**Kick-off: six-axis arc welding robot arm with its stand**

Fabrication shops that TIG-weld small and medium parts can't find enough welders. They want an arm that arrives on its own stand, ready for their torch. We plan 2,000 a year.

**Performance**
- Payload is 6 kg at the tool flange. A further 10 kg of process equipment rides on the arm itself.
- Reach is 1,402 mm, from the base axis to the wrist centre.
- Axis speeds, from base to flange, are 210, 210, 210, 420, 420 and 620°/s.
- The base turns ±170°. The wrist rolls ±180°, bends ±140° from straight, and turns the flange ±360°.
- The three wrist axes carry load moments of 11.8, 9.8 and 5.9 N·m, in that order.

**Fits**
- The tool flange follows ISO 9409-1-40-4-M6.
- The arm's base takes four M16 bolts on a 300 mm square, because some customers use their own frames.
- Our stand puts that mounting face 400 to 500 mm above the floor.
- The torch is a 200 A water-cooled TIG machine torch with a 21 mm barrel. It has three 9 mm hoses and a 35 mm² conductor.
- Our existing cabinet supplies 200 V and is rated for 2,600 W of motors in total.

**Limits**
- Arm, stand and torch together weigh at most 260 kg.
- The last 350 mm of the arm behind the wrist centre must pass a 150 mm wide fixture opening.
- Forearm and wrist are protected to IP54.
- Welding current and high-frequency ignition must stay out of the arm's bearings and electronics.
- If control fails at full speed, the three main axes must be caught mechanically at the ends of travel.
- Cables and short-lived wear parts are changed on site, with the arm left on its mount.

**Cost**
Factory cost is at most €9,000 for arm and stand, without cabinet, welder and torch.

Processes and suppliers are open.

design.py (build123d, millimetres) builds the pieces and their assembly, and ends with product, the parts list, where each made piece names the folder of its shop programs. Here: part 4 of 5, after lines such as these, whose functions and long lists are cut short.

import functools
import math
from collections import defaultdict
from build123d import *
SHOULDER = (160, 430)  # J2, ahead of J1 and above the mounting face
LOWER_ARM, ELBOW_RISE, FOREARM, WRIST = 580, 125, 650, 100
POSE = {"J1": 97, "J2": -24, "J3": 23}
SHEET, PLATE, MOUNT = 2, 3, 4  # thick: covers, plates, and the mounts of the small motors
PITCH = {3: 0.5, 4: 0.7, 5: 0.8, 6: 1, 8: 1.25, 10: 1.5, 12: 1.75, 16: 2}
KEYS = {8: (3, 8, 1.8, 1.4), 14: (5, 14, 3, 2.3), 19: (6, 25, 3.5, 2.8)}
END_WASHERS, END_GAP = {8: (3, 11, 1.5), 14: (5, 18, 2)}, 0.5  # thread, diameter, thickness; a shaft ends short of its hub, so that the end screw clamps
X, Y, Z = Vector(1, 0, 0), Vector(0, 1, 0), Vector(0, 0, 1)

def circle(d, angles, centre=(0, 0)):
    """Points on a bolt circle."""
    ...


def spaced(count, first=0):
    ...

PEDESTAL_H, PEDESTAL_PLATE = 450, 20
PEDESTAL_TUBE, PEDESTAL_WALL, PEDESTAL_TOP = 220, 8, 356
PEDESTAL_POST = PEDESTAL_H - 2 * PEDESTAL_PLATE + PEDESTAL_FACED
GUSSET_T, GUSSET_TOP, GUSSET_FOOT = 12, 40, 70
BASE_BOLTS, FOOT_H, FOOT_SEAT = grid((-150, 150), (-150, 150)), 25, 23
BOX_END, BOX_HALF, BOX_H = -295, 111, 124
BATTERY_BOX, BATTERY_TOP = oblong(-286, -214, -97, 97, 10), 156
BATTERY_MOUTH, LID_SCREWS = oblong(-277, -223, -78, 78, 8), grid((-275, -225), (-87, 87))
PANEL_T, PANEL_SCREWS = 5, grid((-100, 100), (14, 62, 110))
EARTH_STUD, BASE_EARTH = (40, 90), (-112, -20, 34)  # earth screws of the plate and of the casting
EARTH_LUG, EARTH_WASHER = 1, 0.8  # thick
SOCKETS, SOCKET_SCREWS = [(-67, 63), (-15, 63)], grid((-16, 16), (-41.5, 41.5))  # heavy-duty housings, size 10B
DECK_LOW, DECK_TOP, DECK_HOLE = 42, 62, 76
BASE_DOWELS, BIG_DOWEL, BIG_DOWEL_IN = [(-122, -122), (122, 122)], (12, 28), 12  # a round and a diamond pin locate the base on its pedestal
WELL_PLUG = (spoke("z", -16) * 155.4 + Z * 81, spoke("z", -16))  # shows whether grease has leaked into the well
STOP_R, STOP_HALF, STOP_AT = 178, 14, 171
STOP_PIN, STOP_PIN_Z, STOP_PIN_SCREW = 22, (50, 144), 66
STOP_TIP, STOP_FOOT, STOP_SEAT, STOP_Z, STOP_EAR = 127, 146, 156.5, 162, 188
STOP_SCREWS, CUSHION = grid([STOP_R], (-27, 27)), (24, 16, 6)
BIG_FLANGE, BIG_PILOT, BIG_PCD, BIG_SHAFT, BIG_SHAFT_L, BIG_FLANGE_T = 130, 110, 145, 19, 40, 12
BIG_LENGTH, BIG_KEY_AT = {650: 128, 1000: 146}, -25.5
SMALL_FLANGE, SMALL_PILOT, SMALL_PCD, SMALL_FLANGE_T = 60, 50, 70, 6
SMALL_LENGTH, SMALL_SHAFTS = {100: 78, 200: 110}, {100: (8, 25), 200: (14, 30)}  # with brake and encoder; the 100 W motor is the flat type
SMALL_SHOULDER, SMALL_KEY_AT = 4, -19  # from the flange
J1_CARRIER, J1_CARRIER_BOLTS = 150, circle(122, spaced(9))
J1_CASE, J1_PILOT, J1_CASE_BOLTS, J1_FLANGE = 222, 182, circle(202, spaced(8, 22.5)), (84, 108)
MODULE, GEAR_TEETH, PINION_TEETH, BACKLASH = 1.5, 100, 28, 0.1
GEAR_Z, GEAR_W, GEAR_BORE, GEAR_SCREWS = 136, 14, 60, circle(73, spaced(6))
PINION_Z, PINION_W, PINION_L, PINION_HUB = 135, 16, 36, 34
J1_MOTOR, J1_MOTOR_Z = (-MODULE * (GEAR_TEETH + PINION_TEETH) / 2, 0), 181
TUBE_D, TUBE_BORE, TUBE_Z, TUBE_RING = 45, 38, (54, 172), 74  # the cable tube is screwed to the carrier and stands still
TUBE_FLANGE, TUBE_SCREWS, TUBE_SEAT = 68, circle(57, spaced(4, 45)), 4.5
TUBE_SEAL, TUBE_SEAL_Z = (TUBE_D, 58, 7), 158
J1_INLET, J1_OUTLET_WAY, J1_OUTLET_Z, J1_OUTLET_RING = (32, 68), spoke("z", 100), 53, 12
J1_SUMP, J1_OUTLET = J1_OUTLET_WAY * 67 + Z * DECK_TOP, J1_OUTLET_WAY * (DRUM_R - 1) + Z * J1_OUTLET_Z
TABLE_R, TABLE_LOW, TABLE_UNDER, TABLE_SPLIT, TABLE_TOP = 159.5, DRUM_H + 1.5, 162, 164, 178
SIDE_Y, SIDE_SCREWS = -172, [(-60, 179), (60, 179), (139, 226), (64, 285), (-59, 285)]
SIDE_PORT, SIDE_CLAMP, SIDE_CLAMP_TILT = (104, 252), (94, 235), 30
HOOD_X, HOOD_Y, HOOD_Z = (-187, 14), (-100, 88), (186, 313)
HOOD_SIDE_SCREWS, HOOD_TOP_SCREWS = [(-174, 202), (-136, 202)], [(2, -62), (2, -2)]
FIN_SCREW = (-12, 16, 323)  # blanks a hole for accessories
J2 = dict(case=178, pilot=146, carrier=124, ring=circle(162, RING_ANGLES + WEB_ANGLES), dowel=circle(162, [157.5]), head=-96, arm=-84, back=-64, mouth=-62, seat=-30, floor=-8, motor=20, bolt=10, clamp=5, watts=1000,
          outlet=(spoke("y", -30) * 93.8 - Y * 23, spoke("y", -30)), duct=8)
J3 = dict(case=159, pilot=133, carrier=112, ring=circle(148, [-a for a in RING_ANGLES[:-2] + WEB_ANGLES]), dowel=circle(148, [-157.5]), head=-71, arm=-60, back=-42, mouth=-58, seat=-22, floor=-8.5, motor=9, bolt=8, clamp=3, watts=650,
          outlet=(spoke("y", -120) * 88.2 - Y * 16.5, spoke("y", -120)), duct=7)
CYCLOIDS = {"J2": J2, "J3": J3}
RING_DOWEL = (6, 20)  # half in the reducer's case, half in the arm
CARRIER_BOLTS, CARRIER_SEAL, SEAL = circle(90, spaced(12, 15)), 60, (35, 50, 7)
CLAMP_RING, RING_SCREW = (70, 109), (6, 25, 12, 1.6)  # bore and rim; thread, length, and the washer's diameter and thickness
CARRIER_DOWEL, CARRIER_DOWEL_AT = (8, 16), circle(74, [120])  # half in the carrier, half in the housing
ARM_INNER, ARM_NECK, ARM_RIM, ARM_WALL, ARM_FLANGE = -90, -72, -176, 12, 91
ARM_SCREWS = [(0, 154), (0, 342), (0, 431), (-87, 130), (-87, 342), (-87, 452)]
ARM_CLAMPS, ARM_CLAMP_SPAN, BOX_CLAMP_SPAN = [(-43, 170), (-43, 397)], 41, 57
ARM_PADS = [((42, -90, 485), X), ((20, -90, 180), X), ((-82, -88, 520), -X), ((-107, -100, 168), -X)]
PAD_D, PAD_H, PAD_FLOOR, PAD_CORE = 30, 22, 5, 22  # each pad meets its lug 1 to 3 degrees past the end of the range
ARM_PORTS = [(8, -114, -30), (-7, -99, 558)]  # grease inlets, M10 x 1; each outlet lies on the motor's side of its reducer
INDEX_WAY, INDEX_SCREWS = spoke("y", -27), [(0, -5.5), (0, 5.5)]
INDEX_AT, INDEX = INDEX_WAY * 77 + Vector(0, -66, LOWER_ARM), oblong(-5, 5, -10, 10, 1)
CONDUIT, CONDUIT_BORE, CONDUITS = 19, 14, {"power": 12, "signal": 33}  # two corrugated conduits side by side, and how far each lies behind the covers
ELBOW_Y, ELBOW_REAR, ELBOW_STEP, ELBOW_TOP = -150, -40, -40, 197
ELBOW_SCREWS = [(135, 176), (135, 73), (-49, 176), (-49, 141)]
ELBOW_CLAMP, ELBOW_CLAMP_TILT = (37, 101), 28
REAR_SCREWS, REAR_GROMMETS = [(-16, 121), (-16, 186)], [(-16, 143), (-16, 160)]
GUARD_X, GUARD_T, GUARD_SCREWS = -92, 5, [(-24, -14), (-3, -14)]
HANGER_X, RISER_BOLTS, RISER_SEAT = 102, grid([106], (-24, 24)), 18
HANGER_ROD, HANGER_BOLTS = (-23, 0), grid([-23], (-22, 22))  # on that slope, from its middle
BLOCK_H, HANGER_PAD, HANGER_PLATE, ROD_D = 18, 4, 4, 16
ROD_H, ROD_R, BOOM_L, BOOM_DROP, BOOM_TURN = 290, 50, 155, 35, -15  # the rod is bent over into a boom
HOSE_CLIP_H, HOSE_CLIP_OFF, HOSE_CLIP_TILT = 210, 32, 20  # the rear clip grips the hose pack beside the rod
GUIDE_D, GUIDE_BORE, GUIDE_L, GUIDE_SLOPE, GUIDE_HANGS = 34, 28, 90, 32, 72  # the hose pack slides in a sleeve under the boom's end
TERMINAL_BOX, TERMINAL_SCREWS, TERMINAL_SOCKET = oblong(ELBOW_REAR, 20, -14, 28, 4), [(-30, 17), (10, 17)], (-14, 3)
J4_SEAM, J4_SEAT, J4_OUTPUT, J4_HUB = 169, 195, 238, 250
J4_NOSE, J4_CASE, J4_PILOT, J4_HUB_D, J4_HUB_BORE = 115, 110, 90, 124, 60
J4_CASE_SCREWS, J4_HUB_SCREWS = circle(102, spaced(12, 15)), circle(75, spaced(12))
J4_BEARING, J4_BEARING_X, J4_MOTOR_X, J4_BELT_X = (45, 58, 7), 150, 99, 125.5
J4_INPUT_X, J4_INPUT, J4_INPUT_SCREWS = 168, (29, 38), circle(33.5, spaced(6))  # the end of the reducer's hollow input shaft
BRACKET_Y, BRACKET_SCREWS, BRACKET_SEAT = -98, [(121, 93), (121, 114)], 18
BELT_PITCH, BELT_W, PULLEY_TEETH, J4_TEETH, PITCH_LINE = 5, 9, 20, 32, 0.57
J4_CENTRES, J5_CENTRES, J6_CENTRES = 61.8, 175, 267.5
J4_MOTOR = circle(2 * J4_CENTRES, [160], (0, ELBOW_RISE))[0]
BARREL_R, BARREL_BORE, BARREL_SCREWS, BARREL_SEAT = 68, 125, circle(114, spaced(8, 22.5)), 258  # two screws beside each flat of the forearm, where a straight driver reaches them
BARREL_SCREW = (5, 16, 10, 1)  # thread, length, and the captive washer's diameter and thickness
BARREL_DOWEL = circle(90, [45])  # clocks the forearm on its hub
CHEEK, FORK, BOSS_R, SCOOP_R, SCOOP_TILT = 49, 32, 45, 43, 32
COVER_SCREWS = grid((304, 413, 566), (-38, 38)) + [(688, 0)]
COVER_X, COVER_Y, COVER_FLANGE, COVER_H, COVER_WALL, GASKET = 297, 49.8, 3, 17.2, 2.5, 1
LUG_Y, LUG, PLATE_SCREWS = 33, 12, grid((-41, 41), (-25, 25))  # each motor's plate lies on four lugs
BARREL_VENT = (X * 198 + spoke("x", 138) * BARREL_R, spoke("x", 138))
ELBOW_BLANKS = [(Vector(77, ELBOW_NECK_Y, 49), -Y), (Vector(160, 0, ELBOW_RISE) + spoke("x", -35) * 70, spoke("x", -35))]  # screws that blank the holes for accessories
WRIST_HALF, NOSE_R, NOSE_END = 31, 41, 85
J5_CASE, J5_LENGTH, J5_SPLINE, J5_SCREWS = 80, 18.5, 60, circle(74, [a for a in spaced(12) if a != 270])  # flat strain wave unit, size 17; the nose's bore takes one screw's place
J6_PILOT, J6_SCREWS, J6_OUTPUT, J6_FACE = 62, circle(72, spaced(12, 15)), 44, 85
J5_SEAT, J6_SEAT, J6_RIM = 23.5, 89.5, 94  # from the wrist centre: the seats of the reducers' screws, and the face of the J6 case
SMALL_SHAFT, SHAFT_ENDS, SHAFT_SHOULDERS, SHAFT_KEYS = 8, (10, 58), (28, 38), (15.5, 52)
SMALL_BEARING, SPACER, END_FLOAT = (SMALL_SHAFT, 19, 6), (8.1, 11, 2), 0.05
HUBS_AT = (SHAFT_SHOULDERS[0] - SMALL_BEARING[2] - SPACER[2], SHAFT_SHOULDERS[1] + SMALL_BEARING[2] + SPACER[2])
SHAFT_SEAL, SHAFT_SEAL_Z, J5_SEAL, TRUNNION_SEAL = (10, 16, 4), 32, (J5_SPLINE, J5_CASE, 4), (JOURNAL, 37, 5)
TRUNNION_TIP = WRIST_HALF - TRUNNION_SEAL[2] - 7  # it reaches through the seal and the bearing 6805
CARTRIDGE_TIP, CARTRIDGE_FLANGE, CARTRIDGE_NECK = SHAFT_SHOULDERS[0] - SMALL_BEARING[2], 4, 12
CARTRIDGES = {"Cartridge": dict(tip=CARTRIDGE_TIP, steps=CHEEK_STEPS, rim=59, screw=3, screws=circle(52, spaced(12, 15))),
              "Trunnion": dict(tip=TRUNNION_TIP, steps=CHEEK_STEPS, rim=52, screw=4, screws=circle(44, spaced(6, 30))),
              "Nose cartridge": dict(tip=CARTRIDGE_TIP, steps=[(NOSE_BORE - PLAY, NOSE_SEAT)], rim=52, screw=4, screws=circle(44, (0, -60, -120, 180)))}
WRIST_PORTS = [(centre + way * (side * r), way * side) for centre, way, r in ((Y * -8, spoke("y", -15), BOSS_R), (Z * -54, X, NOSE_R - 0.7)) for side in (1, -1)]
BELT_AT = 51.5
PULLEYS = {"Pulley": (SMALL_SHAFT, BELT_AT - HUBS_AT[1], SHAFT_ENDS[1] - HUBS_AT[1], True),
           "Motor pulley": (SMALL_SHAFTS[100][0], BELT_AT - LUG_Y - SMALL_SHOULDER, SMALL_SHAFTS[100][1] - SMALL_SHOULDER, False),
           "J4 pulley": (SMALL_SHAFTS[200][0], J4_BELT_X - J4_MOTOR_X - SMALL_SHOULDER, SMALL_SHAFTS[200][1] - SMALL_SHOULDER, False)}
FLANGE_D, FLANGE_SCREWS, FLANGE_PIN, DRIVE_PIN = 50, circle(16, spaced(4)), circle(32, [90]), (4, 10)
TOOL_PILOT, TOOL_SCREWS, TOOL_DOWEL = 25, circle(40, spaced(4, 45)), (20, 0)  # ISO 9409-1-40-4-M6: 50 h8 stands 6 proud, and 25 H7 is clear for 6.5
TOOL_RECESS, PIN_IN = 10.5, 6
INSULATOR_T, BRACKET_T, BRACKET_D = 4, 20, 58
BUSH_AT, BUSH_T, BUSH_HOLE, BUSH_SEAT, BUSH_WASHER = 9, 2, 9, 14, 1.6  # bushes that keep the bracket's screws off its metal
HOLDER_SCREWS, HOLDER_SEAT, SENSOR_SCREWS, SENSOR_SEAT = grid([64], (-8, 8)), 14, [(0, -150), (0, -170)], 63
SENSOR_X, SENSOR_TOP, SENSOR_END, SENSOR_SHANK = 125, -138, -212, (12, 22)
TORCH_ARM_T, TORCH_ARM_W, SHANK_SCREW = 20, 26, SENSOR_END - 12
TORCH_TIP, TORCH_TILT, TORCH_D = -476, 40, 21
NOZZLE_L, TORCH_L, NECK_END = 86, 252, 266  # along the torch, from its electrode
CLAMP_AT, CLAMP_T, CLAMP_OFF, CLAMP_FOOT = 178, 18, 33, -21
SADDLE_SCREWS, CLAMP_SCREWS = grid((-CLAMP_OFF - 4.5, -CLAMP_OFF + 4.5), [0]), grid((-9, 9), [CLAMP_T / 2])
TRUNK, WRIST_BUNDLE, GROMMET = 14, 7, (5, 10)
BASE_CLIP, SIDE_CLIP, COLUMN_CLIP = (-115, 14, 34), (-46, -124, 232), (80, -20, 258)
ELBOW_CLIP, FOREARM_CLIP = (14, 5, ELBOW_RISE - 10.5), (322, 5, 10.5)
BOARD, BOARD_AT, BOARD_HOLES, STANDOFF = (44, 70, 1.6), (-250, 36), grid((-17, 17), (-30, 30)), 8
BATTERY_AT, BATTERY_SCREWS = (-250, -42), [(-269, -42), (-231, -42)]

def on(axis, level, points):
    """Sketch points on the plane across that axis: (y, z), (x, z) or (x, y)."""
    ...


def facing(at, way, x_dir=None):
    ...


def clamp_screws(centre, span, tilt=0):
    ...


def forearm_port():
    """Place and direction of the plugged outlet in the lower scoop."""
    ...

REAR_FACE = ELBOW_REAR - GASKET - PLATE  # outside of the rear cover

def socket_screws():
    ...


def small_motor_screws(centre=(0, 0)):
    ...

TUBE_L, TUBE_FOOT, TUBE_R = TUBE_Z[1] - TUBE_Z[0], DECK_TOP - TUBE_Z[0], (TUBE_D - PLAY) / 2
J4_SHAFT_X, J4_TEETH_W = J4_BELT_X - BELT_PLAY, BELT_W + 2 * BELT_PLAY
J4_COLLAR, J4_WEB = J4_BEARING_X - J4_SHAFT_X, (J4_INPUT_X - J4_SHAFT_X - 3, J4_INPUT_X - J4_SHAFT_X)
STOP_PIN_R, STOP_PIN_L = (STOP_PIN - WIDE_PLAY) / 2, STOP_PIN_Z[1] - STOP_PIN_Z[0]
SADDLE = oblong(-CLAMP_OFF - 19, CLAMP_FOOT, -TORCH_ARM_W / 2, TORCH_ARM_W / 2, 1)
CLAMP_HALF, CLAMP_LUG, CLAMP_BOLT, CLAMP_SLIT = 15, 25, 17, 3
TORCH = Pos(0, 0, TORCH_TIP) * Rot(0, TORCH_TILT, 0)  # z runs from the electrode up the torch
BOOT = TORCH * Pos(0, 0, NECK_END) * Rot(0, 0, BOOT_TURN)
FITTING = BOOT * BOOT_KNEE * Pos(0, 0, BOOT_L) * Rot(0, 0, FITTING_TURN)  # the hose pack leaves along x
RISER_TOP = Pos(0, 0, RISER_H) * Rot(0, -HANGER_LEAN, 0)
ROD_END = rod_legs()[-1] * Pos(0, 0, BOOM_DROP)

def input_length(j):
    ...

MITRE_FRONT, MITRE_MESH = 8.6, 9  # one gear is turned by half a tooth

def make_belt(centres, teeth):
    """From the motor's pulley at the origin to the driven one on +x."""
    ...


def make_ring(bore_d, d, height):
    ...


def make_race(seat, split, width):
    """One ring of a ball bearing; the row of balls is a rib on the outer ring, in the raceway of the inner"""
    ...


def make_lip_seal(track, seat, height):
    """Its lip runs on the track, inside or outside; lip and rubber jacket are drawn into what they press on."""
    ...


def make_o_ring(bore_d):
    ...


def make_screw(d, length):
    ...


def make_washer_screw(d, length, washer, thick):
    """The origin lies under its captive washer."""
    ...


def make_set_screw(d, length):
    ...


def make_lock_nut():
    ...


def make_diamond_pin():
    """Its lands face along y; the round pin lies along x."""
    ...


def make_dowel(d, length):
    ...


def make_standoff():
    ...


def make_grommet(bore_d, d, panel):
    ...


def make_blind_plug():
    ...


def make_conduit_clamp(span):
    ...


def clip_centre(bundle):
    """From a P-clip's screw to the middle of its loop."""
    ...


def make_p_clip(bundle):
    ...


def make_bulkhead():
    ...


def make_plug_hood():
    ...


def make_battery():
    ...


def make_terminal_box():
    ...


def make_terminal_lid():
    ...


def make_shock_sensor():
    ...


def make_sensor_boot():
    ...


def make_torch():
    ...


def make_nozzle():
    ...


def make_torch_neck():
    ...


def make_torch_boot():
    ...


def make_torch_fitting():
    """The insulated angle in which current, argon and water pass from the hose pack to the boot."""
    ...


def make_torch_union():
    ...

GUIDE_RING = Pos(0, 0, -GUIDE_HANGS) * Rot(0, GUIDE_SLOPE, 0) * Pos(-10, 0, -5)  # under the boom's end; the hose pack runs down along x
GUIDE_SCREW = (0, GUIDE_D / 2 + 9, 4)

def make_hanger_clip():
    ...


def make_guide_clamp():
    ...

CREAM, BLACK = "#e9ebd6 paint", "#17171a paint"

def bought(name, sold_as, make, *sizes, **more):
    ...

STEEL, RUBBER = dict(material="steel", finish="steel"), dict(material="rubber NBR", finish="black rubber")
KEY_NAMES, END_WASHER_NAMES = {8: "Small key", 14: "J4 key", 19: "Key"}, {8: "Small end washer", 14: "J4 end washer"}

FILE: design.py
for axis_name, centres, teeth, length in (("J4", J4_CENTRES, J4_TEETH, 255), ("J5", J5_CENTRES, PULLEY_TEETH, 450), ("J6", J6_CENTRES, PULLEY_TEETH, 635)):
    bought(f"{axis_name} belt", f"toothed belt HTD {length}-5M-9", make_belt, centres, teeth, material="rubber CR", finish="black rubber")
for number, (bore_d, split, d, width) in {698: (SMALL_BEARING[0], 11.5, *SMALL_BEARING[1:]), 6805: (25, 28.8, 37, 7), 6809: (J4_BEARING[0], 50, *J4_BEARING[1:])}.items():
    sold_as = f"BEARING {number}" if number != 6809 else "ball bearing 6809 2RS, 45x58x7"  # the 698 is ordered sealed (2RS); the 6805 runs in the wrist's grease
    bought(f"Bearing {number} inner", sold_as, make_race, bore_d, split, width, **STEEL)
    bought(f"Bearing {number} outer", sold_as, make_race, d, split + 0.1, width, **STEEL)
for seal_name, sizes in (("Lip seal", SEAL), ("J1 seal", TUBE_SEAL), ("J5 seal", J5_SEAL), ("Trunnion seal", TRUNNION_SEAL), ("Shaft seal", SHAFT_SEAL)):
    bought(seal_name, "shaft seal {}x{}x{}".format(*sizes), make_lip_seal, *sizes, **RUBBER)
bought("Dust seal", "shaft seal 115x125x7, steel-cased, lip outside", make_lip_seal, BARREL_BORE, J4_NOSE, 7, **RUBBER)
bought("Lock nut", "ISO4035 M16", make_lock_nut, finish="blackened steel")
for screw_name, sizes in (("Ring screw", RING_SCREW), ("Barrel screw", BARREL_SCREW)):
    bought(screw_name, "socket head cap screw M{}x{}, class 12.9, with captive hardened washer {}x{}".format(*sizes), make_washer_screw, *sizes, material="steel", finish="blackened steel",
           threads=[{"male": True, "d": sizes[0], "pitch": PITCH[sizes[0]], "from": [0, 0, 0], "to": [0, 0, sizes[3] - sizes[1]]}])
bought("Dowel", "zirconia dowel pin 6 m6 x 16", make_dowel, 6, 16, material="ceramic", finish="white plastic", grams=2.7)
bought("Drive pin", "ISO2338 {}x{}".format(*DRIVE_PIN), make_dowel, *DRIVE_PIN)
bought("Ring dowel", "ISO2338 {}x{}".format(*RING_DOWEL), make_dowel, *RING_DOWEL)
bought("Large dowel", "ISO2338 {}x{}".format(*BIG_DOWEL), make_dowel, *BIG_DOWEL)
bought("Carrier dowel", "ISO2338 {}x{}".format(*CARRIER_DOWEL), make_dowel, *CARRIER_DOWEL)
bought("Diamond pin", "diamond locating pin DIN 6321 C 12, short head, hardened", make_diamond_pin, **STEEL)
bought("Earth washer", "serrated lock washer DIN 6798 A 5.3", make_ring, 5.3, 10, EARTH_WASHER, material="spring steel", finish="zinc steel")
bought("Washer", "ISO7089 M16", make_ring, 17, 30, 3, finish="blackened steel")
bought("Bush washer", "ISO7089 M6", make_ring, 6.4, 12, BUSH_WASHER, finish="blackened steel")
bought("Standoff", f"STANDOFF M3x{STANDOFF}", make_standoff)
for plug_name, finish in (("Grease plug", "blackened steel"), ("Well plug", CREAM)):
    bought(plug_name, "screw plug DIN 906 M10x1", make_set_screw, 10, 8, material="steel", finish=finish, threads=[{"male": True, "d": 10, "pitch": 1, "from": [0, 0, 0], "to": [0, 0, -8]}])

bought("Wrist plug", "ISO4026 M6x6", make_set_screw, 6, 6)  # set with thread sealant
bought("Grommet", "slit grommet {}x{}x{}".format(*GROMMET, PLATE), make_grommet, *GROMMET, PLATE, **RUBBER)
bought("Large P-clip", f"rubber-lined P-clip DIN 3016, {TRUNK}", make_p_clip, TRUNK, material="steel", finish="zinc steel")
bought("Small P-clip", f"rubber-lined P-clip DIN 3016, {WRIST_BUNDLE}", make_p_clip, WRIST_BUNDLE, material="steel", finish="zinc steel")
bought("Blind plug", "rubber plug 12", make_blind_plug, **RUBBER)
bought("Arm clamp", "twin conduit clamp 2 x 19, M5 inserts 41 apart", make_conduit_clamp, ARM_CLAMP_SPAN, material="PA6", finish="black plastic")
bought("Box clamp", "twin conduit clamp 2 x 19, M5 inserts 57 apart", make_conduit_clamp, BOX_CLAMP_SPAN, material="PA6", finish="black plastic")
bought("Socket", "heavy-duty bulkhead housing 10B with 42-pin insert, 250 V 10 A", make_bulkhead, material="aluminium", finish="grey paint", grams=170)
bought("Plug", "heavy-duty high side-entry hood 10B with 42-pin insert, 250 V 10 A", make_plug_hood, material="aluminium", finish="grey paint", grams=260)
bought("Battery", "lithium battery pack 3.6 V 5 Ah in holder, with lead", make_battery, material="ABS", finish="black plastic", grams=55)
bought("Terminal box", "sensor junction box, 2 poles", make_terminal_box, material="ABS", finish=CREAM, grams=50)
bought("Terminal box lid", "sensor junction box, 2 poles", make_terminal_lid, material="ABS", finish="#8c2320 plastic", grams=5)
bought("Shock sensor", "torch shock sensor with 24 V break contact", make_shock_sensor, material="aluminium", finish="aluminium", grams=380)
bought("Shock sensor boot", "torch shock sensor with 24 V break contact", make_sensor_boot, material="steel", finish=BLACK, grams=120)
for part_name, make, material, finish, grams in (("Torch", make_torch, "copper", "black plastic", 400), ("Torch nozzle", make_nozzle, "ceramic", "#d9909f plastic", 35),
                                                 ("Torch cup gasket", functools.partial(make_ring, 12, TORCH_D - 0.2, 4), "PTFE", "white plastic", 2), ("Torch neck", make_torch_neck, "brass", "brass", 12),
                                                 ("Torch boot", make_torch_boot, "rubber EPDM", "black rubber", 90), ("Torch fitting", make_torch_fitting, "PTFE", "#efefe9 plastic", 110),
                                                 ("Torch union", make_torch_union, "brass", "zinc steel", 45)):
    bought(part_name, "water-cooled TIG machine torch 200 A, with boot and angle fitting", make, material=material, finish=finish, grams=grams)
bought("Hanger clip", "polyamide swivel pipe clip 24 with moulded-in M6 steel stud", make_hanger_clip, material="PA6", finish="black plastic",
       threads=[{"male": True, "d": 6, "pitch": PITCH[6], "from": [0, HOSE_CLIP_OFF - ROD_D / 2, 0], "to": [0, HOSE_CLIP_OFF + 4, 0]}])
bought("Guide clamp", "pipe clamp 34 on a swivel hanger with M8 stud", make_guide_clamp, material="steel", finish="zinc steel", threads=[{"male": True, "d": 8, "pitch": PITCH[8], "from": [0, 0, 0], "to": [0, 0, 10]}])


# ---------------------------------------------------------------- places, bodies and order of assembly
FRAMES = {"base": Pos(0, 0, PEDESTAL_H) * Rot(0, 0, -90)}
FRAMES["turntable"] = FRAMES["base"] * Rot(0, 0, POSE["J1"])
FRAMES["lower arm"] = FRAMES["turntable"] * Pos(SHOULDER[0], 0, SHOULDER[1]) * Rot(0, POSE["J2"], 0)
FRAMES["elbow"] = FRAMES["lower arm"] * Pos(0, 0, LOWER_ARM) * Rot(0, POSE["J3"], 0)
FRAMES["forearm"] = FRAMES["elbow"] * Pos(0, 0, ELBOW_RISE)
FRAMES["wrist"] = FRAMES["flange"] = FRAMES["forearm"] * Pos(FOREARM, 0, 0)
B, T, A, E, F, W = [FRAMES[link] for link in ("base", "turntable", "lower arm", "elbow", "forearm", "wrist")]
PLACES, BODIES = defaultdict(list), defaultdict(list, base=[])


def at(frame, *point):
    return [round(v, 3) for v in (frame * Pos(*point)).position]


def toward(frame, way):
    return [round(v, 6) for v in (frame * Pos(way)).position - frame.position]


def put(name, body, *places):
    """Places copies of a piece on a body, and gives their names."""
    names = [f"{name}-{len(PLACES[name]) + k + 1}" for k in range(len(places))]
    PLACES[name] += places
    BODIES[body] += names
    return names


def step(names, frame=None, way=Z, travel=60):
    return {"put": names, "from": toward(frame, way), "travel": travel} if frame else {"put": names}


def led(names, frame, *moves):
    """A step with several straight moves, from its place outward."""
    return {"put": names, "path": [toward(frame, move) for move in moves]}


def fit(name, body, place, way=Z, travel=60):
    """One copy, which comes from that way in its own coordinates."""
    return step(put(name, body, place), place, way, travel)


def group(name, steps, frame, way, travel):
    return [{"group": name, "steps": steps}, step(["@" + name], frame, way, travel)]


def screws(d, length, body, frame, points, way):
    """Class 12.9. These and the set screws go in with medium thread locker, all but the two earth screws."""
    name = bought(f"Screw M{d}x{length}", f"ISO4762 M{d}x{length}", make_screw, d, length, finish="blackened steel")
    return step(put(name, body, *[frame * facing(p, way) for p in points]), frame, way, length + 2)


def set_screw(d, length, body, frame, tip, way, reach=4):
    name = bought(f"Set screw M{d}x{length}", f"ISO4026 M{d}x{length}", make_set_screw, d, length)
    return fit(name, body, frame * facing(Vector(tip) + way * length, way), Z, length + reach)


def earth_screw(length, place):
    """Clamps a ring lug on bare metal, under a serrated washer."""
    return [fit("Earth washer", "base", place * Pos(0, 0, EARTH_LUG), Z, 15), screws(5, length, "base", place, [Z * (EARTH_LUG + EARTH_WASHER)], Z)]


def plug(name, body, frame, point, way):
    return fit(name, body, frame * facing(point, way), Z, 15)


def o_ring(seat, body, place, travel=30):
    """An O-ring that seals in a seat of that diameter."""
    return {"put": put(bought(f"O-ring {seat - 4}x2", f"ORING {seat - 4}x2", make_o_ring, seat - 4, material="rubber NBR"), body, place), "from": toward(place, Z), "travel": travel}


def bearing(number, inner_body, outer_body, place, way=Z, travel=40):
    return step(put(f"Bearing {number} inner", inner_body, place) + put(f"Bearing {number} outer", outer_body, place), place, way, travel)


def motor(watts, body, axis, place, turn=0):
    return step([n for p in ("stator", "brake", "encoder") for n in put(f"Servo {watts} W {p}", body, place)] + put(f"Servo {watts} W rotor", f"{axis} rotor", place * Rot(0, 0, turn)))


def key(shaft, body, place, middle):
    return fit(KEY_NAMES[shaft], body, place * Pos(0, 0, middle), X, KEYS[shaft][0])


def end_screw(shaft, body, place):
    """Clamps a keyed hub against its shaft's shoulder, so that it can't rock when the torque reverses."""
    thread, _, thick = END_WASHERS[shaft]
    return [fit(END_WASHER_NAMES[shaft], body, place, Z, 45), screws(thread, 2 * thread + 2, body, place, [Z * thick], Z)]


def pulley(name, body, place):
    shaft, _, length, _ = PULLEYS[name]
    return [fit(name, body, place, Z, 30), *end_screw(shaft, body, place * Pos(0, 0, length + END_GAP))]


def ring_screws(joint, frame):
    return step(put("Ring screw", "lower arm", *[frame * facing(p, -Y) for p in on("y", joint["head"], joint["ring"])]), frame, -Y, RING_SCREW[1] + 2)


def belt(axis, body, place):
    return {"put": put(f"{axis} belt", body, place), "in_place": "wound"}  # an endless belt, bent over the flanges by hand with its motor slid inward


def cover(name, body, frame, y, points, clamps=()):
    """A flat cover on the robot's right, with the conduit clamps that it carries."""
    steps = [fit(clamp, body, frame * facing((x, y, z), -Y) * Rot(0, 0, -tilt)) for clamp, (x, z), span, tilt in clamps]
    held = [p for clamp, centre, span, tilt in clamps for p in clamp_screws(centre, span, tilt)]
    return steps + [fit(name, body, frame * facing((0, y, 0), -Y)), screws(5, 10, body, frame, on("y", y - SHEET, points + held), -Y)]


MOTORS = {"J1": T * facing((*J1_MOTOR, J1_MOTOR_Z), Z, -Y), "J2": T * facing((SHOULDER[0], J2["motor"], SHOULDER[1]), Y, -Z), "J3": E * facing((0, J3["motor"], 0), Y, -X),
          "J4": E * facing((J4_MOTOR_X, *J4_MOTOR), -X, Y), "J5": F * facing((FOREARM - J5_CENTRES, -LUG_Y, 0), Y, X), "J6": F * facing((FOREARM - J6_CENTRES, LUG_Y, 0), -Y, -X)}


def big_drive(axis, watts, body, gear_steps, turn=0):
    """A large motor with its gear, built aside and bolted to its seat."""
    place = MOTORS[axis]
    steps = [motor(watts, body, axis, place, turn), o_ring(BIG_PILOT, body, place * facing((0, 0, -3.2), -Z)), key(BIG_SHAFT, f"{axis} rotor", place * Rot(0, 0, turn), BIG_KEY_AT), *gear_steps]
    return [*group(f"{axis} motor", steps, place, Z, 130), screws(8, 25, body, place, on("z", BIG_FLANGE_T, circle(BIG_PCD, spaced(4, 45))), Z)]


def cycloid_drive(axis, body, housing, arm):
    """Seal, reducer and motor of J2 or J3; housing and arm are the two links' frames on that axis."""
    j, rotor, end = CYCLOIDS[axis], f"{axis} rotor", input_length(CYCLOIDS[axis])
    reducer = [step(put(f"{axis} reducer carrier", body, housing) + put(f"{axis} reducer case", "lower arm", arm)),
               o_ring(CARRIER_SEAL, body, housing * facing((0, j["seat"] - 0.8, 0), Y)), o_ring(j["pilot"], "lower arm", arm * facing((0, j["arm"] - 4, 0), -Y)),
               fit("Ring dowel", "lower arm", arm * facing(*on("y", j["arm"] + RING_DOWEL[1] / 2, j["dowel"]), -Y), Z, 25),
               fit("Carrier dowel", body, housing * facing(*on("y", j["seat"] - CARRIER_DOWEL[1] / 2, CARRIER_DOWEL_AT), Y), Z, 25)]
    gear = [fit(f"{axis} reducer input", rotor, MOTORS[axis], -Z), screws(6, (end - 24) // 10 * 10, rotor, MOTORS[axis], [(0, 0, -end)], -Z)]
    return [fit("Lip seal", body, housing * facing((0, j["floor"], 0), -Y), -Z), *group(f"{axis} reducer", reducer, housing, -Y, 80),
            fit(f"{axis} clamp ring", body, housing * facing((0, j["floor"], 0), Y), Z, 40), screws(j["bolt"], 5 * j["bolt"] - 5, body, housing, on("y", j["floor"] + j["clamp"], CARRIER_BOLTS), Y),
            *big_drive(axis, j["watts"], body, gear), plug("Grease plug", body, housing, *j["outlet"])]


def small_drive(axis, watts, body, carrier, carrier_place, pulley_name):
    """A small motor on its plate or bracket, with its pulley."""
    place, rotor = MOTORS[axis], f"{axis} rotor"
    return [motor(watts, body, axis, place), step(put(carrier, body, carrier_place), place, -Z, 35), screws(4, 10, body, place, on("z", SMALL_FLANGE_T, small_motor_screws()), Z),
            key(SMALL_SHAFTS[watts][0], rotor, place, SMALL_KEY_AT), *pulley(pulley_name, rotor, place * facing(Z * -SMALL_SHOULDER, -Z))]


def cartridge(name, body, shaft, place, turn=0):
    """A wrist shaft in its cartridge, with spacers and keys; z runs outward from the wrist centre. Each bearing is pressed on by its inner ring."""
    spun = place * Rot(0, 0, turn)
    return [step(put(name, body, place)), fit("Shaft seal", body, place * facing(Z * (SHAFT_SEAL_Z + SHAFT_SEAL[2]), -Z), -Z),
            *group(f"{shaft} with bearing", [step(put("Wrist shaft", shaft, spun)), bearing(698, shaft, body, place * Pos(0, 0, CARTRIDGE_TIP), -Z)], place, -Z, 60),
            bearing(698, shaft, body, place * Pos(0, 0, SHAFT_SHOULDERS[1])),
            fit("Spacer", shaft, spun * Pos(0, 0, HUBS_AT[0]), -Z, 20), fit("Spacer", shaft, spun * Pos(0, 0, HUBS_AT[1] - SPACER[2]), Z, 20), *[key(SMALL_SHAFT, shaft, spun, z) for z in SHAFT_KEYS]]


def cartridge_screws(name, length, body, place):
    c = CARTRIDGES[name]
    return screws(c["screw"], length, body, place, on("z", c["steps"][-1][1] + CARTRIDGE_FLANGE, c["screws"]), Z)


def mitre(shaft, place):
    return [fit("Mitre gear", shaft, place, -Z, 20), *end_screw(SMALL_SHAFT, shaft, place * facing(Z * MITRE_FRONT, -Z))]


def p_clip(name, body, place):
    return [fit(name, body, place, Z, 75), screws(4, 10, body, place, [(0, 0, 1.4)], Z)]


def stop_pad(body, place):
    core, pad = put("Pad core", body, place), put("Stop pad", body, place)
    return [*group(pad[0].lower(), [step(core), step(pad, place, Z, 15)], place, Z, 30),  # the urethane is not pushed on but injected round its core
            screws(8, 16, body, place, [(0, 0, PAD_FLOOR)], Z)]


# J1: the reducer goes under the turntable, and both onto the base.
ORDER = [step(put("Base", "base", B)), o_ring(J1_OUTLET_RING, "base", B * Pos(J1_SUMP - Z * 0.8)), plug("Grease plug", "base", B, J1_OUTLET, J1_OUTLET_WAY), plug("Well plug", "base", B, *WELL_PLUG)]
ORDER += group("turntable", [
    step(put("Turntable", "turntable", T)),
    fit("J1 seal", "turntable", T * facing(Z * (TUBE_SEAL_Z + TUBE_SEAL[2]), -Z)),
    *group("J1 reducer", [
        step(put("J1 reducer carrier", "base", B) + put("J1 reducer case", "turntable", T) + put("J1 reducer input", "J1 input", T)),
        o_ring(J1_PILOT, "turntable", T * Pos(0, 0, J1_FLANGE[1] + 7)),
        fit("Centre gear", "J1 input", T * Pos(0, 0, GEAR_Z)), screws(5, 25, "J1 input", T, on("z", GEAR_Z + GEAR_W, GEAR_SCREWS), Z)], T, -Z, 130),
    screws(10, 40, "turntable", T, on("z", J1_FLANGE[0], J1_CASE_BOLTS), -Z),
    *group("J1 tube", [step(put("J1 tube", "base", B * Pos(0, 0, TUBE_Z[0]))), o_ring(TUBE_D, "base", B * Pos(0, 0, TUBE_RING), TUBE_L)], B, -Z, 130),
    screws(4, 10, "base", B, on("z", TUBE_Z[0] + TUBE_SEAT, TUBE_SCREWS), -Z),
    *group("stop block", [
        step(put("Stop block", "turntable", T)), fit("Large dowel", "turntable", T * Pos(STOP_R, 0, STOP_Z - BIG_DOWEL_IN)),
        *[fit("Stop cushion", "turntable", T * Rot(0, 0, side * (180 - STOP_AT)) * facing((STOP_R, -side * (STOP_PIN / 2 + CUSHION[2]), STOP_TIP + CUSHION[1] / 2), Y * side)) for side in (-1, 1)]], T, -Z, 60),
    screws(10, 20, "turntable", T, on("z", STOP_SEAT, STOP_SCREWS), -Z)], T, Z, 130)
ORDER += [screws(10, 35, "base", B, on("z", DECK_LOW, J1_CARRIER_BOLTS), -Z),
          fit("Stop pin", "base", B * Pos(-STOP_R, 0, STOP_PIN_Z[0]), Z, 80), set_screw(6, 12, "base", B, (-STOP_R - STOP_PIN_R, 0, STOP_PIN_SCREW), -X)]
MESH = 180 / PINION_TEETH  # a gap of the pinion faces a tooth of the centre gear
PINION = MOTORS["J1"] * Rot(0, 0, MESH) * Pos(0, 0, PINION_Z - J1_MOTOR_Z)
ORDER += big_drive("J1", 650, "turntable", [fit("Pinion", "J1 rotor", PINION, -Z), fit("End washer", "J1 rotor", PINION * Pos(0, 0, -3), -Z), screws(6, 20, "J1 rotor", PINION, [(0, 0, -3)], -Z)], MESH)

# J2 and the lower arm
ORDER += cycloid_drive("J2", "turntable", T * Pos(SHOULDER[0], 0, SHOULDER[1]), A)
ORDER += [fit("Lower arm", "lower arm", A, -Y), ring_screws(J2, A)]

# The elbow is built aside with its J3 drive and the J4 reducer.
J4_SHAFT, INDEX_PLACE = F * facing((J4_SHAFT_X, 0, 0), X), A * facing(INDEX_AT, INDEX_WAY)
ORDER += group("elbow", [
    step(put("Elbow", "elbow", E)),
    *cycloid_drive("J3", "elbow", E, A * Pos(0, 0, LOWER_ARM)),
    *group("J4 reducer", [
        step(put("J4 reducer case", "elbow", F) + put("J4 reducer output", "forearm", F) + put("J4 wave generator", "J4 input", F)),
        *group("J4 shaft", [step(put("J4 shaft", "J4 input", J4_SHAFT)), bearing(6809, "J4 input", "elbow", F * facing((J4_BEARING_X, 0, 0), X))], F, -X, 30),
        screws(3, 8, "J4 input", J4_SHAFT, on("z", J4_WEB[0], J4_INPUT_SCREWS), -Z)], F, X, 110),
    screws(4, 30, "elbow", F, on("x", J4_SEAT + 21, J4_CASE_SCREWS), X),
    led(put("J4 belt", "elbow", E * facing((J4_BELT_X, *J4_MOTOR), X, Vector(0, -J4_MOTOR[0], ELBOW_RISE - J4_MOTOR[1]))), E, X * -40, Y * -190)], E, Y, 30)
ORDER += [ring_screws(J3, A * Pos(0, 0, LOWER_ARM)),
          step(put("Grease plug", "lower arm", *[A * facing(p, -Y) for p in ARM_PORTS]), A, -Y, 15),
          plug("Grease plug", "turntable", T, (*J1_INLET, TABLE_TOP), Z),
          fit("Index plate", "lower arm", INDEX_PLACE, Z, 20), screws(3, 8, "lower arm", INDEX_PLACE, on("z", SHEET, INDEX_SCREWS), Z),
          *[screws(4, 6, "elbow", E, [point], way) for point, way in ELBOW_BLANKS],
          *[s for p, way in ARM_PADS for s in stop_pad("lower arm", A * facing(p, way))]]

# The dust seal goes onto the elbow's nose before the hub; the forearm's barrel then slides over its lip.
# A long straight driver, laid along the forearm's flats, tightens the barrel's eight screws to 8 kN each, with medium thread locker. Their washers bear on bare, milled seats.
ORDER += [fit("Dust seal", "elbow", F * facing((J4_SEAM, 0, 0), X), Z, 80), fit("J4 tube", "forearm", F * facing((J4_OUTPUT + 5.95, 0, 0), -X), -Z, 150), fit("Forearm hub", "forearm", F * facing((J4_OUTPUT, 0, 0), X)),
          screws(4, 16, "forearm", F, on("x", J4_HUB - 5, J4_HUB_SCREWS), X), fit("Ring dowel", "forearm", F * facing(*on("x", J4_HUB - RING_DOWEL[1] / 2, BARREL_DOWEL), X), Z, 25),
          fit("Forearm", "forearm", F, X, 100), screws(4, 6, "forearm", F, BARREL_VENT[:1], BARREL_VENT[1]),
          *[led(put("Barrel screw", "forearm", F * facing((BARREL_SEAT, *p), X)), F, X * 19, Vector(0, *p)) for p in BARREL_SCREWS]]

# The wrist is built aside and slid into the fork; a cartridge goes in through each cheek, and one through the nose.
# The end screw of the J5 wave generator is driven through the left cheek before the mitre gears are in.
RIGHT, LEFT, NOSE = W * facing((0, 0, 0), -Y), W * facing((0, 0, 0), Y), W * facing((0, 0, 0), -Z)
LEFT_SHAFT = LEFT * Rot(0, 0, MITRE_MESH)
ORDER += group("wrist", [
    step(put("Wrist", "wrist", W)),
    step(put("J5 reducer case", "wrist", RIGHT) + put("J5 circular spline", "forearm", RIGHT) + put("J5 wave generator", "J5 input", RIGHT), RIGHT, Z, 30),
    screws(3, 16, "wrist", RIGHT, on("z", J5_SEAT, J5_SCREWS), Z),
    fit("J5 seal", "wrist", RIGHT * facing(Z * WRIST_HALF, -Z), -Z, 20),
    bearing(6805, "forearm", "wrist", LEFT * Pos(0, 0, TRUNNION_TIP)),
    fit("Trunnion seal", "wrist", LEFT * facing(Z * WRIST_HALF, -Z), -Z, 20),
    *[plug("Wrist plug", "wrist", W, *port) for port in WRIST_PORTS[1::2]]], W, X, 110)
ORDER += [*group("right cartridge", cartridge("Cartridge", "forearm", "J5 input", RIGHT) + pulley("Pulley", "J5 input", RIGHT * Pos(0, 0, HUBS_AT[1])), RIGHT, Z, 60),
          cartridge_screws("Cartridge", 16, "forearm", RIGHT),  # its journal is bedded in sealant, which is not drawn
          *end_screw(SMALL_SHAFT, "J5 input", RIGHT * facing(Z * (SHAFT_ENDS[0] - END_GAP), -Z)),
          *group("nose cartridge", cartridge("Nose cartridge", "wrist", "J6 input", NOSE) + mitre("J6 input", NOSE), NOSE, Z, 90), cartridge_screws("Nose cartridge", 10, "wrist", NOSE),
          fit("J6 wave generator", "J6 input", NOSE), *end_screw(SMALL_SHAFT, "J6 input", NOSE * Pos(0, 0, SHAFT_ENDS[1] + END_GAP)),
          *group("J6 reducer", [step(put("J6 reducer case", "wrist", NOSE) + put("J6 reducer output", "flange", NOSE)), o_ring(J6_PILOT, "wrist", W * Pos(0, 0, -79)),
                                *[fit("Drive pin", "flange", NOSE * Pos(u, -v, J6_FACE - PIN_IN), Z, 20) for u, v in FLANGE_PIN]], NOSE, Z, 50),
          screws(4, 12, "wrist", NOSE, on("z", J6_SEAT, J6_SCREWS), Z),
          *group("left cartridge", cartridge("Trunnion", "forearm", "J6 cross shaft", LEFT, MITRE_MESH) + mitre("J6 cross shaft", LEFT_SHAFT)
                 + pulley("Pulley", "J6 cross shaft", LEFT_SHAFT * Pos(0, 0, HUBS_AT[1])), LEFT, Z, 60), cartridge_screws("Trunnion", 10, "forearm", LEFT),
          *[plug("Wrist plug", "wrist", W, *port) for port in WRIST_PORTS[::2]]]
for axis_name, side, centres in (("J5", -Y, J5_CENTRES), ("J6", Y, J6_CENTRES)):
    seat = F * facing(X * (FOREARM - centres) + side * LUG_Y, side)
    ORDER += [*group(f"{axis_name} motor", small_drive(axis_name, 100, "forearm", "Motor plate", MOTORS[axis_name] * Pos(0, 0, -MOUNT), "Motor pulley"), seat, Z, 120),
              screws(4, 16, "forearm", seat, on("z", MOUNT, PLATE_SCREWS), Z)]
for axis_name, side, centres in (("J5", -Y, J5_CENTRES), ("J6", Y, J6_CENTRES)):
    ORDER += [belt(axis_name, "forearm", F * facing(X * (FOREARM - centres) + side * BELT_AT, side))]

# The wrist's harness is led through J4 and clipped. The J4 motor follows; its pulley enters the belt with its plain end.
ORDER += [*p_clip("Small P-clip", "forearm", F * facing(FOREARM_CLIP, -Y, -Z)), *p_clip("Small P-clip", "elbow", E * facing(ELBOW_CLIP, -Y, Z)),
          {"group": "J4 motor", "steps": small_drive("J4", 200, "elbow", "Motor bracket", E * facing((J4_MOTOR_X, 0, 0), X), "J4 pulley")}, led(["@J4 motor"], E, X * -11.5, Z * 3, Y * -180),
          screws(5, 16, "elbow", E, on("y", BRACKET_Y - MOUNT, BRACKET_SCREWS), -Y)]

# Flange, torch and hanger
BRACKET_Z = -WRIST - INSULATOR_T - BRACKET_T
CLAMP = W * TORCH * Pos(0, 0, CLAMP_AT)
TORCH_PARTS = {"Torch": TORCH, "Torch nozzle": TORCH, "Torch cup gasket": TORCH * Pos(0, 0, NOZZLE_L), "Torch neck": TORCH, "Torch boot": BOOT, "Torch fitting": FITTING, "Torch union": FITTING}
ORDER += [fit("Tool flange", "flange", W * Pos(0, 0, -WRIST), -Z), screws(4, 12, "flange", W, on("z", TOOL_RECESS - WRIST, FLANGE_SCREWS), -Z),
          fit("Dowel", "flange", W * Pos(*TOOL_DOWEL, -WRIST - 10), -Z), fit("Insulator", "flange", W * Pos(0, 0, -WRIST - INSULATOR_T), -Z),
          *group("torch holder", [
              step(put("Sensor holder", "flange", W)), fit("Torch bracket", "flange", W * Pos(0, 0, BRACKET_Z)), screws(5, 25, "flange", W, on("z", BRACKET_Z + HOLDER_SEAT, HOLDER_SCREWS), Z),
              step(put("Shock sensor", "flange", W * Pos(SENSOR_X, 0, 0)) + put("Shock sensor boot", "flange", W * Pos(SENSOR_X, 0, 0)), W, X, 40),
              screws(5, 16, "flange", W, on("x", SENSOR_SEAT, SENSOR_SCREWS), -X),
              *group("torch arm", [
                  step(put("Torch arm", "flange", W)), fit("Torch saddle", "flange", CLAMP, -Z), screws(4, 30, "flange", CLAMP, on("z", 0, SADDLE_SCREWS), -Z),
                  fit("Torch clamp", "flange", CLAMP, X), screws(4, 40, "flange", CLAMP, on("x", SADDLE[0][0], CLAMP_SCREWS), -X),
                  step([n for name, place in TORCH_PARTS.items() for n in put(name, "flange", W * place)], CLAMP, Z, 210),
                  screws(5, 25, "flange", CLAMP, [(CLAMP_BOLT, -CLAMP_HALF, CLAMP_T / 2)], -Y)], W, -Z, 30),
              set_screw(6, 6, "flange", W, (SENSOR_X, 1 - SENSOR_SHANK[0] / 2, SHANK_SCREW), -Y)], W, -Z, 30),
          step(put("Insulating bush", "flange", *[W * Pos(*p, BRACKET_Z + BUSH_AT) for p in TOOL_SCREWS]), W, -Z, 25),
          step(put("Bush washer", "flange", *[W * Pos(*p, BRACKET_Z + BUSH_AT - BUSH_WASHER) for p in TOOL_SCREWS]), W, -Z, 15),
          screws(6, 25, "flange", W, on("z", BRACKET_Z + BUSH_AT - BUSH_WASHER, TOOL_SCREWS), -Z)]
RISER = E * Pos(HANGER_X, 0, ELBOW_TOP)
SLOPE, ROD_Z = RISER * RISER_TOP, BLOCK_H + HANGER_PAD + HANGER_PLATE
ROD = SLOPE * Pos(*HANGER_ROD, ROD_Z) * Rot(0, 0, BOOM_TURN)
HOSE_CLIP = ROD * Pos(0, -HOSE_CLIP_OFF, HOSE_CLIP_H) * Rot(0, HOSE_CLIP_TILT, 0)
BOOM_END = ROD * ROD_END * Rot(0, 180, 0) * Rot(0, 0, -BOOM_TURN)
GUIDE = BOOM_END * GUIDE_RING
ORDER += [fit("Hanger riser", "elbow", RISER), screws(8, 35, "elbow", E, on("z", ELBOW_TOP + RISER_SEAT, RISER_BOLTS), Z),
          fit("Hanger block", "elbow", SLOPE), fit("Hanger pad", "elbow", SLOPE * Pos(0, 0, BLOCK_H)),
          fit("Hanger plate", "elbow", SLOPE * Pos(0, 0, ROD_Z - HANGER_PLATE)), screws(8, 40, "elbow", SLOPE, on("z", ROD_Z, HANGER_BOLTS), Z),
          *group("hanger rod", [step(put("Hanger rod", "elbow", ROD)), fit("Lock nut", "elbow", ROD, -Z, 40)], ROD, Z, 40),
          fit("Hanger clip", "elbow", HOSE_CLIP, -Y, 20), fit("Guide clamp", "elbow", BOOM_END, -Z, 20),
          fit("Hose guide", "elbow", GUIDE * facing((10, 0, 0), -X), -Z, GUIDE_L), screws(4, 10, "elbow", GUIDE, [GUIDE_SCREW], Z),
          step(put("Terminal box", "elbow", E * Pos(0, 0, ELBOW_TOP)) + put("Terminal box lid", "elbow", E * Pos(0, 0, ELBOW_TOP + 22)), E, Z, 30),
          screws(4, 30, "elbow", E, on("z", ELBOW_TOP + 24, TERMINAL_SCREWS), Z)]

# The arm's harness is laid and clipped here; then the covers close.
ORDER += [*earth_screw(10, B * facing(BASE_EARTH, -Z)),
          *p_clip("Large P-clip", "base", B * facing(BASE_CLIP, -Z, -Y)), *p_clip("Large P-clip", "turntable", T * facing(SIDE_CLIP, -Y)),
          *p_clip("Small P-clip", "turntable", T * facing(COLUMN_CLIP, Y, -Z))]
PANEL = B * facing((BOX_END - PANEL_T, 0, 0), X)
SOCKET_PLACES = [B * facing((BOX_END - PANEL_T, y, z), -X, -Y) for y, z in SOCKETS]
LID_TOP = BATTERY_TOP + SHEET
BOARD_PLACE = B * facing((*BOARD_AT, LID_TOP - STANDOFF), -Z)

ORDER += [*group("connector plate", [step(put("Connector plate", "base", PANEL)), step(put("Socket", "base", *SOCKET_PLACES), B, -X, 30),
                                     screws(4, 8, "base", B, on("x", BOX_END - PANEL_T - 4, socket_screws()), -X), *earth_screw(6, PANEL * Pos(*EARTH_STUD, PANEL_T))], B, -X, 45),
          screws(5, 12, "base", B, on("x", BOX_END - PANEL_T, PANEL_SCREWS), -X),
          *group("battery lid", [step(put("Battery lid", "base", B * Pos(0, 0, BATTERY_TOP))),
                                 step(put("Standoff", "base", *[BOARD_PLACE * Pos(*p, -STANDOFF) for p in BOARD_HOLES]), B, Z, 15),
                                 fit("Battery board", "base", BOARD_PLACE, Z, 20), screws(3, 8, "base", BOARD_PLACE, on("z", BOARD[2], BOARD_HOLES), Z),
                                 fit("Battery", "base", B * Pos(*BATTERY_AT, BATTERY_TOP), -Z, 20), screws(3, 8, "base", B, on("z", LID_TOP, BATTERY_SCREWS), Z)], B, Z, 45),
          screws(5, 10, "base", B, on("z", LID_TOP, LID_SCREWS), Z),
          fit("Motor hood", "turntable", T * facing((0, 0, HOOD_Z[1]), -Z), -Z, 135),
          screws(5, 10, "turntable", T, [FIN_SCREW], -Y),
          screws(5, 10, "turntable", T, on("z", HOOD_Z[1], HOOD_TOP_SCREWS), Z), *[screws(5, 10, "turntable", T, on("y", y, HOOD_SIDE_SCREWS), way) for y, way in zip(HOOD_Y, (-Y, Y))],
          *cover("Side cover", "turntable", T, SIDE_Y, SIDE_SCREWS, [("Box clamp", SIDE_CLAMP, BOX_CLAMP_SPAN, SIDE_CLAMP_TILT)]),
          *cover("Harness cover", "lower arm", A, ARM_RIM, ARM_SCREWS, [("Arm clamp", c, ARM_CLAMP_SPAN, 0) for c in ARM_CLAMPS]),
          fit("Rear gasket", "elbow", E * facing((ELBOW_REAR - GASKET, 0, 0), X), -Z, 30),
          *group("rear cover", [step(put("Rear cover", "elbow", E * facing((REAR_FACE, 0, 0), X))), *[fit("Grommet", "elbow", E * facing((REAR_FACE, *p), -X), Z, 15) for p in REAR_GROMMETS]], E, -X, 30),
          screws(5, 10, "elbow", E, on("x", REAR_FACE, REAR_SCREWS), -X),
          fit("Elbow gasket", "elbow", E * facing((0, ELBOW_Y, 0), -Y), Z, 30),
          *cover("Elbow cover", "elbow", E, ELBOW_Y - GASKET, ELBOW_SCREWS, [("Box clamp", ELBOW_CLAMP, BOX_CLAMP_SPAN, ELBOW_CLAMP_TILT)]),
          fit("Plug guard", "elbow", E * facing((GUARD_X - GUARD_T, 0, 0), X), -Z, 30), screws(5, 12, "elbow", E, on("x", GUARD_X - GUARD_T, GUARD_SCREWS), -X),
          fit("Blind plug", "forearm", F * facing(*forearm_port()), Z, 15)]
for side in (-Y, Y):
    ORDER += [fit("Gasket", "forearm", F * facing(side * CHEEK, side), Z, 30), fit("Forearm cover", "forearm", F * facing(side * COVER_Y, side), Z, 30),
              screws(4, 10, "forearm", F, on("y", side.Y * (COVER_Y + COVER_FLANGE), COVER_SCREWS), side)]

FLOOR = Location()
ORDER += group("pedestal", [
    step(put("Pedestal foot", "base", FLOOR)), fit("Pedestal tube", "base", Pos(0, 0, PEDESTAL_PLATE)),
    step(put("Gusset", "base", *[Rot(0, 0, a) * facing((PEDESTAL_TUBE / 2, GUSSET_T / 2, PEDESTAL_PLATE), -Y) for a in spaced(4)]), FLOOR, Z, PEDESTAL_H),
    fit("Pedestal top", "base", Pos(0, 0, PEDESTAL_PLATE + PEDESTAL_POST)),
    fit("Large dowel", "base", B * Pos(*BASE_DOWELS[0], -BIG_DOWEL_IN), Z, 30), fit("Diamond pin", "base", B * facing(BASE_DOWELS[1], Z, Vector(BASE_DOWELS[0])), Z, 30)], FLOOR, -Z, 40)
for bolt in BASE_BOLTS:
    ORDER += [led(put("Washer", "base", B * Pos(*bolt, FOOT_SEAT)), B, Z * 60, Vector(*bolt)), led(screws(16, 45, "base", B, on("z", FOOT_SEAT + 3, [bolt]), Z)["put"], B, Z * 70, Vector(*bolt))]
ORDER += [step(put("Plug", "base", *SOCKET_PLACES), B, -X, 30)]


# ---------------------------------------------------------------- wiring
# The controller stands in a cabinet of its own; its emergency stop opens two contactors before the amplifier and drops the brake rail.
# 200 V three-phase, from the six-axis amplifier through Socket 1: J1 and J3 4 A (12 at peak), J2 5.6 A (17), J4 1.6 A (4.8), J5 and J6 1.1 A (3.3).
# 24 V, from the safety board's six brake outputs through Socket 1: 0.8 A for each large brake, 0.3 A for each small one.
# 5 V, from the amplifier's six encoder inputs through Socket 2: 0.1 A each, with a screened twisted pair for the data. 3.6 V, from the battery board: 40 uA each.
# 24 V, 10 mA, from the safety board's input through Socket 2 and the terminal box: the shock sensor's break contact.
# Welding current, argon and cooling water come from the welder through the torch's hose pack, outside the arm.


def end(on_copy, by, frame, point, out, **more):
    return {"on": on_copy, "by": by, "at": at(frame, *point), "out": toward(frame, out), **more}


def hold(frame, point, along, **more):
    return {"at": at(frame, *point), "along": toward(frame, Vector(along).normalized()), **more}


def fork(body, point, along):
    """A breakout on a link."""
    return hold(FRAMES[body], point, along, body=body)


def held_by(name, k, conduit=None):
    centre = Z * -CONDUITS[conduit] if conduit else clip_centre(TRUNK if name == "Large P-clip" else WRIST_BUNDLE)
    return hold(PLACES[name][k - 1], centre, Y, by=f"{name}-{k}", after=f"{name}-{k}")


def run(start, length, finish, frame=None, *points, **more):
    return {"via": [start, length, *[at(frame, *p) for p in points], finish], **more}


J2_LOOP = [(143, 299), (173, 352), (176, 411), (147, 464), (102, 506)]  # the conduits' way past the shoulder, on the turntable
CONDUIT_CLAMPS = [("J2", "foot", "Box clamp", 1), ("J2", "head", "Arm clamp", 1), ("J3", "foot", "Arm clamp", 2), ("J3", "head", "Box clamp", 2)]


def conduit_runs(use):
    """One conduit from the turntable's side box, past J2, up the lower arm and past J3 into the elbow."""
    low, high, conduit = (SIDE_Y + ARM_RIM) / 2 + CONDUITS[use], ELBOW_Y + CONDUITS[use], f"conduit {CONDUIT_BORE}"
    return [run("side fork", 128, f"J2 {use} foot", T, (50, low + 8, 192)),
            run(f"J2 {use} foot", 405, f"J2 {use} head", T, *on("y", low, J2_LOOP), cover=conduit),
            run(f"J2 {use} head", 228, f"J3 {use} foot", cover=conduit),
            run(f"J3 {use} foot", 304, f"J3 {use} head", E, (3, high - 22, -115), (-10, high - 13, -41), (5, high - 4, 33), cover=conduit)]


ENDS = {"power": end("Connector plate-1", "heavy-duty 42", SOCKET_PLACES[0], (0, 0, -10), -Z, drawn="Socket-1", amps=10, keyed="coding pins", fitted_in_place=True),
        "signal": end("Connector plate-1", "heavy-duty 42", SOCKET_PLACES[1], (0, 0, -10), -Z, drawn="Socket-2", amps=10, keyed="coding pins", fitted_in_place=True),
        "earth": end("Screw M5x6-1", "ring M5", PANEL, (*EARTH_STUD, PANEL_T), -Y, row=toward(PANEL, Z)),
        "base earth": end("Screw M5x10-1", "ring M5", B, BASE_EARTH, -X, row=toward(B, -Z)),
        "battery": {"board": "Battery board-1", "ref": "J2"},
        "box": end("Terminal box-1", "M8 3", E, (-8, TERMINAL_BOX[2][1], ELBOW_TOP + 11), Y, fitted_in_place=True)}
# The wrist's harness parts from the arm's at two plug pairs behind the elbow cover, so that the J4 belt comes off over it.
WRIST_ENDS = {}
for name, housing, y in (("wrist power", "Micro-Fit 2x6", -133), ("wrist signal", "Micro-Fit 2x7", -115)):
    ENDS[name] = end("Elbow-1", housing, E, (22, y, 166), X, row=toward(E, Z), mates=f"Wrist.{name}", fitted_in_place=True)
    WRIST_ENDS[name] = end("Elbow-1", housing, E, (22, y, 166), -X, row=toward(E, Z), mates=f"Arm.{name}", fitted_in_place=True)


def screened_pair(nets, start, start_pins, finish, finish_pins, amps):
    """A thin twisted pair for torsion; the drain wire of its screen has a pin at both ends, and is earthed in the cabinet."""
    cores = [[net, str(a), str(b), colour, load] for net, a, b, colour, load in zip(nets, start_pins, finish_pins, ("blue", "white", "grey"), (amps, amps, 0))]
    return {"kind": "2x0.14 screened twisted pair robot cable", "d": 2.4, "from": start, "to": finish, "cores": cores}


def connect(harness, axis, amps, power, signal, battery, drive, encoder):
    """Adds the fine-stranded wires of one axis to a harness. Each end is (name, first pin)."""
    gauge, brake = ("AWG18", 0.8) if amps > 2 else ("AWG22", 0.3)
    pin = lambda place, k: f"{place[0]}.{place[1] + k}"
    cores = [(f"{axis} U", f"{gauge} red", amps), (f"{axis} V", f"{gauge} white", amps), (f"{axis} W", f"{gauge} black", amps), ("PE", f"{gauge} green-yellow", 0),
             (f"{axis} BRAKE+", "AWG24 yellow", brake), (f"{axis} BRAKE-", "AWG24 grey", brake)]
    harness["wires"] += [[net, pin(power, k), pin(drive, k), f"{size} PTFE flex 600 V", load] for k, (net, size, load) in enumerate(cores)]
    harness["wires"] += [[f"{axis} {net}", pin(signal, k), pin(encoder, k), f"AWG26 {colour} PTFE flex", 0.1] for k, (net, colour) in enumerate((("5V", "red"), ("0V", "black")))]
    harness["wires"] += [[net, pin(battery, k), pin(encoder, 5 + k), f"AWG26 {colour} PTFE flex", 0.001] for k, (net, colour) in enumerate((("BAT+", "orange"), ("BAT-", "brown")))]
    data = lambda place: (place[0], range(place[1] + 2, place[1] + 5))
    harness["cables"].append(screened_pair([f"{axis} {net}" for net in ("DATA+", "DATA-", "SCREEN")], *data(signal), *data(encoder), 0.05))


SHOCK_NETS, SHOCK_PINS = ("SHOCK+", "SHOCK-", "SHOCK SCREEN"), (1, 3, 2)
ARM_WIRING = {"wires": [["PE", "power.PE", f"{lug}.1", "AWG16 green-yellow PTFE"] for lug in ("earth", "base earth")],  # one twin ferrule in the socket's first-make contact
              "cables": [screened_pair(SHOCK_NETS, "signal", (31, 32, 33), "box", SHOCK_PINS, 0.01)]}
WRIST_WIRING = {"wires": [], "cables": []}
